We keep hearing from labs that bake 100 mm (4 inch) wafers. Their plastic carriers lose slot spacing in the oven, so wafers get moved from one carrier to another before and after every bake. I'd like us to make a metal wafer cassette that stays with the lot all the way: open, 25 slots, for wafers 0.525 mm thick. Expect about 300 a year. It sees 15 to 150 °C in air or nitrogen, and gets washed in deionised water and isopropanol, so it mustn't hold on to liquid.

It stands on a tool's elevator with the wafers level, and is loaded from the front with tweezers, a vacuum wand or a robot blade 2 mm thick. A wafer offered 5 mm to one side, or 0.8 mm high or low, should still find its slot. All wafers must stop at the same depth without chipping an edge, and neighbours must never touch. People carry it with the mouth tipped up. An upward yank of 50 N at the top mustn't leave anything bent. Please aim for 1 kg empty, and keep it within 145 wide, 135 deep and 165 mm high.

Slots follow SEMI E1 for 100 mm metal carriers, at 4.76 mm pitch. So does the tool interface underneath: H-bar centred 53.98 mm behind the front, and at least 60.33 mm clear between the rails. Tools can be taught a different height for the first slot. Customers also push whole lots across into a second cassette, mouth to mouth. Their transfer fixture has four pins that need 4.5 mm holes in the front, 116 mm apart across and 134.52 mm apart in height, centred on the stack.

## Design

**What the brief fixes**

SEMI E1 asks for facing groove floors 102.62 to 104.65 mm apart, grooves 7.92 to 11.18 deep, floors 1.40 to 2.67 wide and mouths at least 0.51 wider. Facing slots must be level within 0.25.

The wafers are light: 25 weigh 0.24 kg. The real load is the 50 N pull. Heat matters more than force.

**1. Two grooved plates on one base**

- *Notched rods* would be lighter, but an 8 mm deep groove doesn't fit in a slim rod.
- *One milled block* of 128 x 120 x 149.2 weighs 6.2 kg before cutting, and the saw would have to work inside an 87 mm gap.
- *Two side plates on a flat base, tied by two rods at the top*, leave every groove open to the cutter. The front, top and middle of the back stay open. I choose this.

Plates and base are 6061-T6, so they grow together. Stainless plates of the same shape would weigh 2.24 kg (2 x 142 cm³ x 7.9 g/cm³).

**2. The pins set the outside**

The outer edges of the pin holes lie 120.5 apart (116 + 4.5). A width of 128 leaves 3.75 mm of wall beside each. A plate height of 143.2 leaves 2.1 mm below the lower holes. With the 6 mm base, the cassette is 149.2 high. A depth of 120 covers the seated wafer, whose rear edge lies 106.8 behind the front.

Solid plates would weigh 1.15 kg, more than the whole cassette should. So each outer face has a pocket 74 x 119.7 and 8 mm deep, which keeps clear of pins, screws and sockets and leaves 2 mm behind the grooves. The two take off 0.38 kg (2 x 70.7 cm³ x 2.7 g/cm³). The teeth cross the thin wall as ribs: one alone, held at its ends, would bend 0.03 mm under a 50 N squeeze (50 x 74³ / 48 / 69,000 / 228 mm⁴).

**3. Grooves that touch only the rim**

The floors stand 103 apart and the grooves are 8 deep, so the tooth tips are 87 apart. A wafer pushed fully to one side still overlaps the far teeth by 5 mm, or by 2.3 if its flat is on that side.

The flanks slope 3 degrees, so the wafer rests on its rim. The groove is 1.6 wide at its floor and 2.44 at the tips. A wider floor would let wafers lean further. I estimate that neighbours leaning together keep about 0.3 mm apart.

**4. A mouth that forgives poor aim**

The groove floors open from 103 to 114 over the first 13.5 mm, which gives 7 mm of sideways room each way. Both flanks close toward the front, so each tooth is 0.8 thick at its point. A wafer 5 mm to one side meets an opening of about 2.65 mm, or 1.06 mm of room up or down. The inner front corner has a 30 degree bevel, which suits a stock chamfer mill.

**5. Keeping the two sides level and apart**

Both plates stand on one milled face. Six M4 screws hold them, but in 4.5 mm holes each plate could shift 0.25 mm. The span could then fall to 102.5, below the standard. So each plate has two 4 mm dowels. In the base the front one has a round hole and the rear one a slot.

At the top, two stainless rods seat on the floors of 13 mm deep sockets. Their 113 mm length sets the spacing, and M3 screws draw them home. At 150 °C steel grows 0.10 mm less than aluminium over that length (113 x 130 x 6.5e-6), which the span can spare.

The rods are 6 mm across. A pull of 50 N at mid-span gives 51 MPa (50 x 87 / 4 / 21.2 mm³), about a quarter of the yield of annealed 304. The rod end sets the diameter: 0.8 N m on an M3 gives about 1,330 N, or 110 MPa on the socket floor. A 5 mm rod with the same chamfer would press with about 280 MPa, past the yield of 6061-T6.

**6. A soft stop that survives the oven**

A metal shoulder could chip a wafer's edge, so two PTFE strips stop the wafers. Their rounded corners centre each wafer with its front edge 6.8 mm behind the mouth.

PTFE creeps under a screw head, and it grows about 1.5% more than aluminium up to 150 °C. Fixed at both end screws, 105 mm apart, a strip would have 1.6 mm too much length and bow. So one round hole locates it and three slots let it slide. The farthest hole moves 1.07 mm and has 1.4 mm. The screws tighten on flanged steel sleeves, which leave the 5.5 mm web 0.2 mm of play. The screw heads lie 3.3 mm below the strip's face, out of the wafer's reach.

**7. Washing**

Screws in blind holes are vented. So are the dowels, which would otherwise shut off a 1 mm space behind each. A 2.5 mm hole in the top edge drains each rod socket when the cassette is turned over. The stop threads run right through. Aluminium is anodised about 10 micrometres thick, and the rods and sleeves are passivated.

**Making 300 a year**

- **Side plates:** milled from 1 inch plate. The outer pocket comes first, so that the plate has moved before the grooves are cut, and a block backs its thin wall under the saw. A 1.6 mm slitting saw cuts the grooves, so the floor is as wide as the saw; tilted passes slope the flanks. The back is cut away between a 13 mm ear and foot, and the saw runs out behind. Grooves and dowel holes are cut in one clamping, from the bottom edge. Extrusion would form grooves cheaply in time, but it doesn't reliably hold 0.25 mm across the stack.
- **Base:** milled from plate. H-bar, dowel holes and counterbores are cut from below in one clamping. A corner-rounding cutter gives the bar its half-round underside. Window corners have a 4.5 mm radius for the cutter.
- **Rods:** ground bar, faced, drilled and tapped, with lengths matched within 0.05.
- **Stops:** milled from PTFE sheet, which can't be injection moulded. One shape fits both sides, turned end for end.
- **Sleeves:** turned from bar in one chucking.
- **Bought:** four M3 x 10 and six M4 x 10 vented button heads, eight M3 x 16 button heads, four vented 4 x 10 dowels, all stainless.

**Assembly**

1. Wash and dry all pieces.
2. Press two dowels into each plate until they stand out 4 mm.
3. Lay a stop in each plate, drop in four sleeves and tighten the screws to 0.8 N m.
4. Push the rods into the left plate and slide the right plate over their ends.
5. Put the base on the dowels and tighten its screws to 1.8 N m.
6. Tighten the rod screws last, to 0.8 N m, with a key at each end.
7. Try gauge wafers in slots 1 and 25, check for rocking, then wash and bag. Pack the instruction card outside the bag.

**Check against the brief**

The raised rear bar asked for below isn't in the model that follows yet, and it holds up the release.

- **25 slots to SEMI E1:** met in the drawn sizes. Floors 103 apart, 8 deep, 1.6 wide, mouths 0.8 wider; first to last slot 114.24. Facing level to be measured.
- **H-bar position and track:** position met, 53.98; track missed at the back, though 87 between the rails. The rear bar crosses that space from 106 to 120 behind the front, so a nest must end before it. The bar must be raised clear of the nests, by a height to be worked out.
- **H-bar section:** met where a nest takes it. The standard has a round 6.35, and a flat bar 10 wide would need a close-fitting nest opened out. So the bar is 6.35 wide, in one piece with the base, and its underside is half-round over the middle 70, more than the 60.33 track.
- **First slot:** 20.5 above the seating face, against the standard's 14.5. Tools must be taught the difference.
- **Transfer pins:** met, 4.5 mm holes on 116 x 134.52, though their inner edges break into the bevel.
- **Size:** met, 128 x 120 x 149.2, screw heads included.
- **Mass:** met, about 1.00 kg, of which the plates are 0.76. Wide mouth, pins and sockets need the thickness; with plates solid between them it would be 1.38, and the pockets take off 0.38. Whether the thin wall stays straight through milling and baking is to be tested.
- **Aim:** met, 7 mm sideways; 1.06 mm up or down when 5 mm aside.
- **2 mm blade:** met, with 4.2 mm between level wafers.
- **Same depth, no chipping:** depth met where the round rim meets both stops, but missed for a wafer turned with its flat against one, which goes in deeper. The instruction card has lots loaded with their flats toward the mouth; pushed across, these face the back, and either way they clear both stops. Chipping to be tested.
- **Neighbours never touch; transfer mouth to mouth:** to be tested.
- **50 N pull:** met, 51 MPa in the rod and about 1 at the root of the rear ear.
- **Heat:** met for the stops' growth; pitch after baking to be tested.
- **Carrying:** works mouth up only, since nothing latches the wafers. With slot 25 full there is 5.8 mm under the rods, too little for fingers, so it is held by the plates. Fresh from the oven they burn, so the card warns people to let it cool or wear heat-proof gloves.
- **Washing:** drying to be tested. On its side the cassette would hold water in the upper pocket, and upright in the rod sockets, so the card has it turned over to drain these and then dried standing up. Acids and alkalis would strip the anodising.

design.py (build123d, millimetres) builds the pieces and their assembly, and ends with product, the parts list, where each made piece names the folder of its shop programs. Its other words: bodies: what moves as one, the first standing still; joins: how the copies of a body hold; order: each copy with the way it comes from, and how far; carries: the load of its use; yearly: how many are made in a year; spec: the ratings, loads, sizes and flows of such a product; tolerances: datums, sizes and fits that matter, by piece.

FILE: design.py
"""Metal cassette for 25 wafers of 100 mm: x across, y from the mouth to the back, z up."""
from math import radians, sqrt, tan

from build123d import *


WIDTH, DEPTH, HEIGHT = 128, 120, 149.2
EDGE = 0.3  # chamfer on edges and on the mouths of holes
SIDES = (-1, 1)  # left, right

# Wafer slots: pitch, span and section to SEMI E1 for 100 mm metal carriers
WAFER_D = 100
SLOTS, PITCH = 25, 4.76
SPAN = 103  # between facing groove floors behind the mouth
GROOVE_DEPTH = 8
INNER_X = SPAN / 2 - GROOVE_DEPTH
GROOVE_FLOOR = 1.6  # keeps neighbours apart when they lean
FLANK_SLOPE = tan(radians(3))  # the wafer rests on its rim alone
# The lead-in opens toward the tips and the mouth, and points the teeth; a wafer is across to a facing cassette before it tips
NOSE_SLOPE, LEAD_SLOPE = tan(radians(5.5)), tan(radians(4))
FUNNEL_LENGTH = 13.5  # the groove floors close in from the mouth
LEAD_LENGTH = FUNNEL_LENGTH + GROOVE_DEPTH * (NOSE_SLOPE - FLANK_SLOPE) / LEAD_SLOPE  # along the tips
THROAT = (GROOVE_DEPTH, FUNNEL_LENGTH, GROOVE_FLOOR / 2)
CEILING = Plane(THROAT, z_dir=(FLANK_SLOPE, 0, 1))
LEAD_IN = Plane(THROAT, z_dir=(NOSE_SLOPE, LEAD_SLOPE, 1))

# Base
BASE_T = 6
BAR_Y, BAR_W = 53.98, 6.35
# Half-round underside, past the track each way: a touch over half the bar's width, with a narrow flat on its crest
BAR_R, BAR_CREST, BAR_ROUND_X = 3.2, 0.05, 35
REAR_BAR_W = 14
WINDOW_R = 4.5
BAR_HOLE_D, BAR_HOLE_X = 3.5, 25  # a pair

# Side plates: x outward from the tooth tips, z up from the base
PLATE_H = HEIGHT - BASE_T
RIB_X = WIDTH / 2 - INNER_X
RIB_H, RIB_W, RIB_CHAMFER = 2.5, 11, 0.8
OUTER_X = RIB_X - RIB_H
FRONT_W = 7  # flat of the front edge
MOUTH_X = RIB_X - FRONT_W
BEVEL_ANGLE = 30
BEVEL_Y = MOUTH_X * tan(radians(BEVEL_ANGLE))
BACK_Y, EAR_H, BACK_R = 99, 13, 4.5  # the cut-away back leaves an ear and a foot
# Slot 1 is SEMI E1's 14.5 over the plate's edge, but 20.5 over the seating face: a tool is set for the base's 6.
SLOT_ZS = [PLATE_H / 2 + (i - SLOTS // 2) * PITCH for i in range(SLOTS)]
PIN_HOLE_D, PIN_HOLE_X = 4.5, 58 - INNER_X
PIN_HOLE_DEPTH = 6
PIN_PITCH = 134.52
PIN_ZS = [SLOT_ZS[SLOTS // 2] + s * PIN_PITCH / 2 for s in (-1, 1)]
REBATE_Y, REBATE_W, REBATE_END, REBATE_R = 89, 11.5, 7, 3.5  # takes the stop, as deep as the grooves
# The pocket lightens the outer face, clear of screws and sockets
POCKET_Y, POCKET_Z, POCKET_W, POCKET_H, POCKET_R = 14, 12.5, 74, 119.7, 4.5
POCKET_WALL = 2  # left behind the grooves

# Wafer stops
STOP_LENGTH, STOP_PROUD, STOP_LIP, STOP_R = 121, 3.5, 3.5, 2
STOP_GAP = 0.2  # to the teeth
STOP_SCREW_Y = 94
STOP_SCREW_ZS = [-52.5, -19, 19, 52.5]  # from the middle of the plate
STOP_FIXED_Z = STOP_SCREW_ZS[1]  # a round hole locates the stop; it slides in the other three
STOP_GROWTH = 0.015  # of PTFE over aluminium, from 20 to 150 C
STOP_CBORE_D, STOP_CBORE_SPARE = 7, 0.2  # three are drawn out with their slots
STOP_WEB, STOP_SLOT_W, STOP_SLOT_SPARE = 5.5, 5.2, 0.5
# The screws tighten on flanged sleeves, which leave the web free when hot
SLEEVE_D, SLEEVE_BORE, SLEEVE_PLAY, FLANGE_D, FLANGE_T = 5, 3.2, 0.2, 6.5, 0.8
SLEEVE_LENGTH = STOP_WEB + SLEEVE_PLAY + FLANGE_T
SLEEVE_SINK = 0.2  # clears the fillet under the screw's head
# Centre of a wafer that lies against both stops
WAFER_Y = REBATE_Y - STOP_LIP + STOP_R - sqrt((WAFER_D / 2 + STOP_R) ** 2 - (INNER_X - STOP_PROUD + STOP_R) ** 2)

# Rods
ROD_D, ROD_CHAMFER = 6, 0.4
ROD_YS, ROD_Z = [62.5, 108], PLATE_H - 6
SOCKET_D, SOCKET_DEPTH = 6.2, 13
ROD_LENGTH = 2 * (INNER_X + SOCKET_DEPTH)
ROD_THREAD, ROD_DRILL = 8, 10
DRAIN_D = 2.5  # open holes over the rods let rinse water out of the sockets

# Screws; those in blind holes are vented
M3, M3_CORE, M3_CLEAR, M3_SINK = 3, 2.5, 3.4, 4.2
M4, M4_CORE, M4_CLEAR = 4, 3.3, 4.5
ROD_SCREW_LENGTH, STOP_SCREW_LENGTH, BASE_SCREW_LENGTH, VENT_D = 10, 16, 10, 1
EDGE_HOLE_X = 55 - INNER_X  # drains above, base screws and dowels below
BASE_SCREW_YS = [15, BAR_Y, 110]
BASE_CBORE_D, BASE_CBORE_DEPTH = 8.5, 2.7  # heads lie under the seating face
BASE_THREAD, BASE_DRILL = 9.2, 10.5
BASE_SCREWS = [(s * (INNER_X + EDGE_HOLE_X), y) for s in SIDES for y in BASE_SCREW_YS]

# Dowels: pressed to height in the plates; in the base the front one has a hole and the rear one a slot
DOWEL_D, DOWEL_LENGTH, DOWEL_PROUD, DOWEL_YS = 4, 10, 4, [25, 82]
DOWEL_PRESS_D, DOWEL_DEPTH = 3.98, 7
DOWEL_SLIP_D, DOWEL_SLOT_L = 4.03, 5
DOWEL_HOLES = [(s * (INNER_X + EDGE_HOLE_X), DOWEL_YS[0]) for s in SIDES]
DOWEL_SLOTS = [(x, DOWEL_YS[1]) for x, _ in DOWEL_HOLES]


def nose():
    """Plan of the front of a plate or rail, from the rib round to the inner face."""
    return [(RIB_X, RIB_W), (RIB_X, RIB_CHAMFER), (RIB_X - RIB_CHAMFER, 0), (MOUTH_X, 0), (0, BEVEL_Y)]


def base_plan():
    """Two rails, the H-bar and the rear bar."""
    bar_front, bar_back, rear = BAR_Y - BAR_W / 2, BAR_Y + BAR_W / 2, DEPTH - REAR_BAR_W
    with BuildSketch() as plan:
        Polygon(*[(INNER_X + x, y) for x, y in nose()], (INNER_X, bar_front), (0, bar_front), (0, DEPTH),
                (WIDTH / 2, DEPTH), align=None)
        mirror(about=Plane.YZ)
        fillet([v for v in plan.vertices() if abs(v.Y - bar_front) < 0.01 and abs(v.X) > 1], WINDOW_R)
        with Locations((0, (bar_back + rear) / 2)):
            RectangleRounded(2 * INNER_X, rear - bar_back, WINDOW_R, mode=Mode.SUBTRACT)
    return plan.sketch


def bar_relief():
    """What is milled away under the H-bar to leave it half round."""
    with BuildSketch(Plane.YZ.offset(-BAR_ROUND_X)) as relief:
        with Locations((BAR_Y, BAR_R - BAR_CREST)):
            Rectangle(2 * BAR_W, BAR_W, align=(Align.CENTER, Align.MAX))
            Circle(BAR_R, mode=Mode.SUBTRACT)
    return relief.sketch


def dowel_slots():
    with BuildSketch() as slots:
        with Locations(*DOWEL_SLOTS):
            SlotOverall(DOWEL_SLOT_L, DOWEL_SLIP_D, rotation=90)
    return slots.sketch


def make_base():
    with BuildPart() as base:
        extrude(base_plan(), BASE_T, dir=(0, 0, 1))
        with Locations((-BAR_HOLE_X, BAR_Y), (BAR_HOLE_X, BAR_Y)):
            Hole(BAR_HOLE_D / 2)
        with Locations(*DOWEL_HOLES):
            Hole(DOWEL_SLIP_D / 2)
        extrude(dowel_slots(), BASE_T, mode=Mode.SUBTRACT)
        levels = base.edges().group_by(Axis.Z)
        chamfer(levels[0] + levels[-1], EDGE)
        extrude(bar_relief(), 2 * BAR_ROUND_X, dir=(1, 0, 0), mode=Mode.SUBTRACT)
        with Locations(*[Location((x, y, 0), (180, 0, 0)) for x, y in BASE_SCREWS]):
            CounterBoreHole(M4_CLEAR / 2, BASE_CBORE_D / 2, BASE_CBORE_DEPTH)
    return base.part


def plate_plan():
    """Section of a plate through its ear or foot."""
    with BuildSketch() as plan:
        Polygon(*nose(), (0, DEPTH), (OUTER_X, DEPTH), (OUTER_X, RIB_W), align=None)
    return plan.sketch


def plate_side():
    """Outline of a plate, seen from outside."""
    with BuildSketch(Plane.YZ) as side:
        Rectangle(DEPTH, PLATE_H, align=Align.MIN)
        with Locations((BACK_Y, EAR_H)):
            RectangleRounded(DEPTH, PLATE_H - 2 * EAR_H, BACK_R, align=Align.MIN, mode=Mode.SUBTRACT)
    return side.sketch


def rebate_outline():
    with BuildSketch(Plane.YZ) as rebate:
        with Locations((REBATE_Y, REBATE_END)):
            RectangleRounded(REBATE_W, PLATE_H - 2 * REBATE_END, REBATE_R, align=Align.MIN)
    return rebate.sketch


def pocket_outline():
    with BuildSketch(Plane.YZ.offset(GROOVE_DEPTH + POCKET_WALL)) as pocket:
        with Locations((POCKET_Y, POCKET_Z)):
            RectangleRounded(POCKET_W, POCKET_H, POCKET_R, align=Align.MIN)
    return pocket.sketch


def half_slot(ceiling, x, y):
    """From the middle plane of a slot to its ceiling, or to its shelf."""
    return (ceiling.origin - Vector(x, y, 0)).dot(ceiling.z_dir) / ceiling.z_dir.Z


def groove(ceiling, *floor):
    """The room along a floor, between a ceiling and its mirror image, the shelf."""
    with BuildPart() as room:
        with BuildSketch():
            Polygon((-1, 0), *floor, (-1, floor[-1][1]), align=None)
        extrude(amount=PITCH / 2)
        split(bisect_by=ceiling, keep=Keep.BOTTOM)
        mirror(about=Plane.XY)
    return room.part


def holes_at(points, facing):
    """Places for holes in a face that looks along facing."""
    return Locations(*[Plane(point, z_dir=facing).location for point in points])


def make_right_plate():
    slot = groove(CEILING, (GROOVE_DEPTH, 0), (GROOVE_DEPTH, DEPTH))
    slot += groove(LEAD_IN, (MOUTH_X, 0), (GROOVE_DEPTH, FUNNEL_LENGTH), (GROOVE_DEPTH, LEAD_LENGTH + 1))
    with BuildPart() as plate:
        extrude(plate_plan(), PLATE_H, dir=(0, 0, 1))
        levels = plate.edges().group_by(Axis.Z)
        chamfer(levels[0] + levels[-1], EDGE)
        extrude(plate_side(), RIB_X, dir=(1, 0, 0), mode=Mode.INTERSECT)
        extrude(rebate_outline(), GROOVE_DEPTH, dir=(1, 0, 0), mode=Mode.SUBTRACT)
        extrude(pocket_outline(), RIB_X, dir=(1, 0, 0), mode=Mode.SUBTRACT)
        with Locations(*[(0, 0, z) for z in SLOT_ZS]):
            add(slot, mode=Mode.SUBTRACT)
        # Transfer pin holes
        with holes_at([(PIN_HOLE_X, 0, z) for z in PIN_ZS], (0, -1, 0)):
            CounterSinkHole(PIN_HOLE_D / 2, PIN_HOLE_D / 2 + EDGE, PIN_HOLE_DEPTH, 90)
        # Rod sockets, their screw holes and drains
        with holes_at([(0, y, ROD_Z) for y in ROD_YS], (-1, 0, 0)):
            CounterSinkHole(SOCKET_D / 2, SOCKET_D / 2 + EDGE, SOCKET_DEPTH, 90)
            Hole(M3_CLEAR / 2)
        with holes_at([(EDGE_HOLE_X, y, PLATE_H) for y in ROD_YS], (0, 0, 1)):
            Hole(DRAIN_D / 2, PLATE_H - ROD_Z)
        # Threads for the stop and the base
        with holes_at([(OUTER_X, STOP_SCREW_Y, PLATE_H / 2 + z) for z in STOP_SCREW_ZS], (1, 0, 0)):
            CounterSinkHole(M3 / 2, M3_SINK / 2, counter_sink_angle=90)
        with holes_at([(EDGE_HOLE_X, y, 0) for y in BASE_SCREW_YS], (0, 0, -1)):
            CounterSinkHole(M4 / 2, M4 / 2 + EDGE, BASE_THREAD, 90)
            Hole(M4_CORE / 2, BASE_DRILL)
        with holes_at([(EDGE_HOLE_X, y, 0) for y in DOWEL_YS], (0, 0, -1)):
            CounterSinkHole(DOWEL_PRESS_D / 2, DOWEL_PRESS_D / 2 + EDGE, DOWEL_DEPTH, 90)
    return plate.part


def make_left_plate():
    return mirror(make_right_plate(), about=Plane.YZ)


def stop_holes(width, spare):
    """The round hole, and three that are drawn out toward it by as much as the stop grows."""
    with BuildSketch(Plane.YZ) as holes:
        for z in STOP_SCREW_ZS:
            travel = STOP_GROWTH * (STOP_FIXED_Z - z)
            with Locations((0, z + travel / 2)):
                if z == STOP_FIXED_Z:
                    Circle(width / 2)
                else:
                    SlotCenterToCenter(abs(travel) + spare, width, rotation=90)
    return holes.sketch


def make_wafer_stop():
    """A tongue in the rebate and a rounded lip over the ends of the teeth; turned end for end, it fits the left side."""
    front, back = REBATE_Y - STOP_LIP, BACK_Y
    with BuildPart() as stop:
        with BuildSketch() as section:
            with Locations((0, -STOP_SCREW_Y)):
                Polygon((-STOP_PROUD, front), (-STOP_GAP, front), (-STOP_GAP, REBATE_Y + STOP_GAP),
                        (GROOVE_DEPTH, REBATE_Y + STOP_GAP), (GROOVE_DEPTH, back), (-STOP_PROUD, back), align=None)
            fillet(section.vertices().group_by(Axis.X)[0].sort_by(Axis.Y)[0], STOP_R)
        extrude(amount=STOP_LENGTH / 2, both=True)
        extrude(stop_holes(STOP_SLOT_W, STOP_SLOT_SPARE), GROOVE_DEPTH, dir=(1, 0, 0), mode=Mode.SUBTRACT)
        counterbores = Pos(GROOVE_DEPTH - STOP_WEB, 0) * stop_holes(STOP_CBORE_D, STOP_CBORE_SPARE)
        extrude(counterbores, GROOVE_DEPTH + STOP_PROUD, dir=(-1, 0, 0), mode=Mode.SUBTRACT)
    return stop.part


def make_stop_sleeve():
    with BuildPart() as sleeve:
        Cylinder(FLANGE_D / 2, FLANGE_T, align=(Align.CENTER, Align.CENTER, Align.MAX))
        Cylinder(SLEEVE_D / 2, SLEEVE_LENGTH, align=(Align.CENTER, Align.CENTER, Align.MAX))
        CounterSinkHole(SLEEVE_BORE / 2, SLEEVE_BORE / 2 + SLEEVE_SINK, counter_sink_angle=90)
    return sleeve.part


def make_rod():
    with BuildPart() as rod:
        Cylinder(ROD_D / 2, ROD_LENGTH)
        chamfer(rod.edges().filter_by(GeomType.CIRCLE), ROD_CHAMFER)
        for s in (-1, 1):
            with holes_at([(0, 0, s * ROD_LENGTH / 2)], (0, 0, s)):
                CounterSinkHole(M3 / 2, M3_CLEAR / 2, ROD_THREAD, 90)
                Hole(M3_CORE / 2, ROD_DRILL)
    return rod.part


def hex_socket(top, flats, depth):
    with BuildPart() as socket:
        with BuildSketch(Plane.XY.offset(top)):
            RegularPolygon(flats / 2, 6, major_radius=False)
        extrude(amount=-depth)
    return socket.part


def button_screw(d, length, flats, vented=False):
    """ISO 7380"""
    head_r, head_h = 0.95 * d, 0.55 * d
    socket = hex_socket(head_h, flats, d / 3)
    with BuildPart() as screw:
        with BuildSketch(Plane.XZ):
            with BuildLine():
                Polyline((0.42 * d, head_h), (0, head_h), (0, -length), (0.38 * d, -length),
                         (d / 2, 0.12 * d - length), (d / 2, 0), (head_r, 0), (head_r, 0.1 * d))
                RadiusArc((0.42 * d, head_h), (head_r, 0.1 * d), d)
            make_face()
        revolve(axis=Axis.Z)
        add(socket, mode=Mode.SUBTRACT)
        if vented:
            Hole(VENT_D / 2)
    return screw.part


def make_rod_screw():
    return button_screw(M3, ROD_SCREW_LENGTH, 2, vented=True)


def make_stop_screw():
    return button_screw(M3, STOP_SCREW_LENGTH, 2)


def make_base_screw():
    return button_screw(M4, BASE_SCREW_LENGTH, 2.5, vented=True)


def make_dowel():
    """ISO 2338"""
    with BuildPart() as dowel:
        Cylinder(DOWEL_D / 2, DOWEL_LENGTH, align=(Align.CENTER, Align.CENTER, Align.MIN))
        chamfer(dowel.edges().filter_by(GeomType.CIRCLE), DOWEL_D / 10)
        Hole(VENT_D / 2)
    return dowel.part


STOP_Z = BASE_T + PLATE_H / 2
ROD_AXIS_Z = BASE_T + ROD_Z
ROD_PLACES = [Location((0, y, ROD_AXIS_Z), (0, 90, 0)) for y in ROD_YS]
ROD_SCREW_PLACES = [Location((s * (INNER_X + OUTER_X), y, ROD_AXIS_Z), (0, 90 * s, 0)) for s in SIDES for y in ROD_YS]
STOP_SCREW_PLACES = [Location((s * (SPAN / 2 - SLEEVE_LENGTH), STOP_SCREW_Y, STOP_Z + z), (0, -90 * s, 0))
                     for s in SIDES for z in STOP_SCREW_ZS]
BASE_SCREW_PLACES = [Location((x, y, BASE_CBORE_DEPTH), (180, 0, 0)) for x, y in BASE_SCREWS]
DOWEL_PLACES = [Location((x, y, BASE_T - DOWEL_PROUD)) for x, y in sorted(DOWEL_HOLES + DOWEL_SLOTS)]

if __name__ == "__main__":
    base, left_plate, right_plate = make_base(), make_left_plate(), make_right_plate()
    wafer_stop, stop_sleeve, rod = make_wafer_stop(), make_stop_sleeve(), make_rod()
    rod_screw, stop_screw = make_rod_screw(), make_stop_screw()
    base_screw, dowel = make_base_screw(), make_dowel()
    assembly = Compound(children=[
        Location((0, 0, 0)) * base,  # Base-1
        Location((-INNER_X, 0, BASE_T)) * left_plate,  # Left side plate-1
        Location((INNER_X, 0, BASE_T)) * right_plate,  # Right side plate-1
        Location((-INNER_X, STOP_SCREW_Y, STOP_Z), (0, 180, 0)) * wafer_stop,  # Wafer stop-1
        Location((INNER_X, STOP_SCREW_Y, STOP_Z)) * wafer_stop,  # Wafer stop-2
        *[place * rod for place in ROD_PLACES],  # Rod
        *[place * rod_screw for place in ROD_SCREW_PLACES],  # Rod screw
        *[place * stop_sleeve for place in STOP_SCREW_PLACES],  # Stop sleeve
        *[place * stop_screw for place in STOP_SCREW_PLACES],  # Stop screw
        *[place * base_screw for place in BASE_SCREW_PLACES],  # Base screw
        *[place * dowel for place in DOWEL_PLACES],  # Dowel
    ])


def put(name, numbers, way, travel):
    return {"put": [f"{name}-{n}" for n in numbers], "from": way, "travel": travel}


def plate_tolerances(side):
    """The end shelves from the bottom edge; groove floors, socket floors and dowels, which set the span."""
    x = GROOVE_DEPTH / 2
    shelves = [[side * x, BAR_Y, z - half_slot(CEILING, x, BAR_Y)] for z in (SLOT_ZS[0], SLOT_ZS[-1])]
    floors = [[side * GROOVE_DEPTH, BAR_Y, SLOT_ZS[0]],
              *[[side * SOCKET_DEPTH, y, ROD_Z - (ROD_D + M3_CLEAR) / 4] for y in ROD_YS]]
    return {"general": "ISO 2768-mK",
            "datums": [[side * x, DEPTH / 2, 0], [0, DEPTH / 2, EAR_H / 2], [side * PIN_HOLE_X, 0, PLATE_H / 2]],
            "features": [*[{"at": point, "place": 0.05, "ra": 1.6} for point in shelves],
                         *[{"at": point, "place": 0.05} for point in floors],
                         *[{"at": [side * EDGE_HOLE_X, y, DOWEL_DEPTH / 2], "size": "H7", "position": 0.05}
                           for y in DOWEL_YS]]}


ALUMINIUM = {"material": "aluminium 6061-T6", "finish": "anodised aluminium"}
STAINLESS = {"material": "stainless steel 304", "finish": "stainless steel"}
SERVICE_C = [15, 150]  # cleanroom to bake oven
LEFT, RIGHT, UP, DOWN = [-1, 0, 0], [1, 0, 0], [0, 0, 1], [0, 0, -1]

product = {
    "name": "Metal wafer cassette, 100 mm, 25 slots",
    "yearly": 300,
    "pieces": {
        "Base": {"folder": "base", **ALUMINIUM},
        "Left side plate": {"folder": "left_plate", **ALUMINIUM},
        "Right side plate": {"folder": "right_plate", **ALUMINIUM},
        "Wafer stop": {"folder": "wafer_stop", "material": "PTFE", "finish": "white plastic"},
        "Stop sleeve": {"folder": "stop_sleeve", **STAINLESS},
        "Rod": {"folder": "rod", **STAINLESS},
        "Rod screw": {"bought": f"ISO7380 M3x{ROD_SCREW_LENGTH} vented", **STAINLESS},
        "Stop screw": {"bought": f"ISO7380 M3x{STOP_SCREW_LENGTH}", **STAINLESS},
        "Base screw": {"bought": f"ISO7380 M4x{BASE_SCREW_LENGTH} vented", **STAINLESS},
        "Dowel": {"bought": f"ISO2338 {DOWEL_D}x{DOWEL_LENGTH} vented", **STAINLESS},
    },
    "bodies": {"frame": []},
    "joins": [[f"Dowel-{n}", f"{side} side plate-1", "press"] for n, side in enumerate(["Left"] * 2 + ["Right"] * 2, 1)],
    # The rod screws are tightened last, two keys to a rod; M3 to 0.8 N m, M4 to 1.8 N m
    "order": [
        {"group": "left side", "steps": [
            {"put": ["Left side plate-1"]},
            put("Dowel", [1, 2], DOWN, 15),
            put("Wafer stop", [1], RIGHT, 20),
            put("Stop sleeve", [1, 2, 3, 4], RIGHT, 20),
            put("Stop screw", [1, 2, 3, 4], RIGHT, 30)]},
        {"group": "right side", "steps": [
            {"put": ["Right side plate-1"]},
            put("Dowel", [3, 4], DOWN, 15),
            put("Wafer stop", [2], LEFT, 20),
            put("Stop sleeve", [5, 6, 7, 8], LEFT, 20),
            put("Stop screw", [5, 6, 7, 8], LEFT, 30)]},
        {"put": ["@left side"]},
        put("Rod", [1, 2], RIGHT, 25),
        {"put": ["@right side"], "from": RIGHT, "travel": 40},
        put("Base", [1], DOWN, 20),
        put("Base screw", [1, 2, 3, 4, 5, 6], DOWN, 20),
        put("Rod screw", [1, 2], LEFT, 20),
        put("Rod screw", [3, 4], RIGHT, 20),
    ],
    "carries": [{"on": ["Left side plate-1", "Right side plate-1"], "newtons": 2.4}],  # 25 wafers
    "tolerances": {
        "Base": {"general": "ISO 2768-mK",
                 "features": [{"at": [0, BAR_Y - BAR_W / 2, (BAR_R + BASE_T) / 2], "place": 0.1},  # H-bar
                              *[{"at": [x, y, BASE_T / 2], "size": "H7", "position": 0.05} for x, y in DOWEL_HOLES],
                              *[{"at": [x + DOWEL_SLIP_D / 2, y, BASE_T / 2], "place": 0.02} for x, y in DOWEL_SLOTS]]},
        "Left side plate": plate_tolerances(-1),
        "Right side plate": plate_tolerances(1),
        "Rod": {"general": "ISO 2768-mK",
                "features": [{"at": [(ROD_D + M3) / 4, 0, ROD_LENGTH / 2], "place": 0.05}]},  # matched length
        "Wafer stop": {"general": "ISO 2768-mK",  # the web, from the face that lies in the rebate
                       "datums": [[GROOVE_DEPTH, 0, 0]],
                       "features": [{"at": [GROOVE_DEPTH - STOP_WEB, (STOP_SLOT_W + STOP_CBORE_D) / 4, STOP_FIXED_Z],
                                     "place": 0.08}]},
        "Stop sleeve": {"general": "ISO 2768-mK",  # the flange, from the end that seats
                        "datums": [[(SLEEVE_D + SLEEVE_BORE) / 4, 0, -SLEEVE_LENGTH]],
                        "features": [{"at": [(SLEEVE_D + FLANGE_D) / 4, 0, -FLANGE_T], "place": 0.03}]},
    },
    "spec": {
        "size": [WIDTH, DEPTH, HEIGHT],
        "wafer": WAFER_D,
        # The middle slot of both plates, on the axis of a wafer that lies against the stops
        "mates": [["Right side plate-1", f"wafer slots {WAFER_D}", [0, WAFER_Y, BASE_T + SLOT_ZS[SLOTS // 2]], UP]],
        "range_c": SERVICE_C,
        "celsius": SERVICE_C,
        "loads": [{"on": "Rod-1", "newtons": 50, "way": UP}],  # lifted by the front rod
    },
}
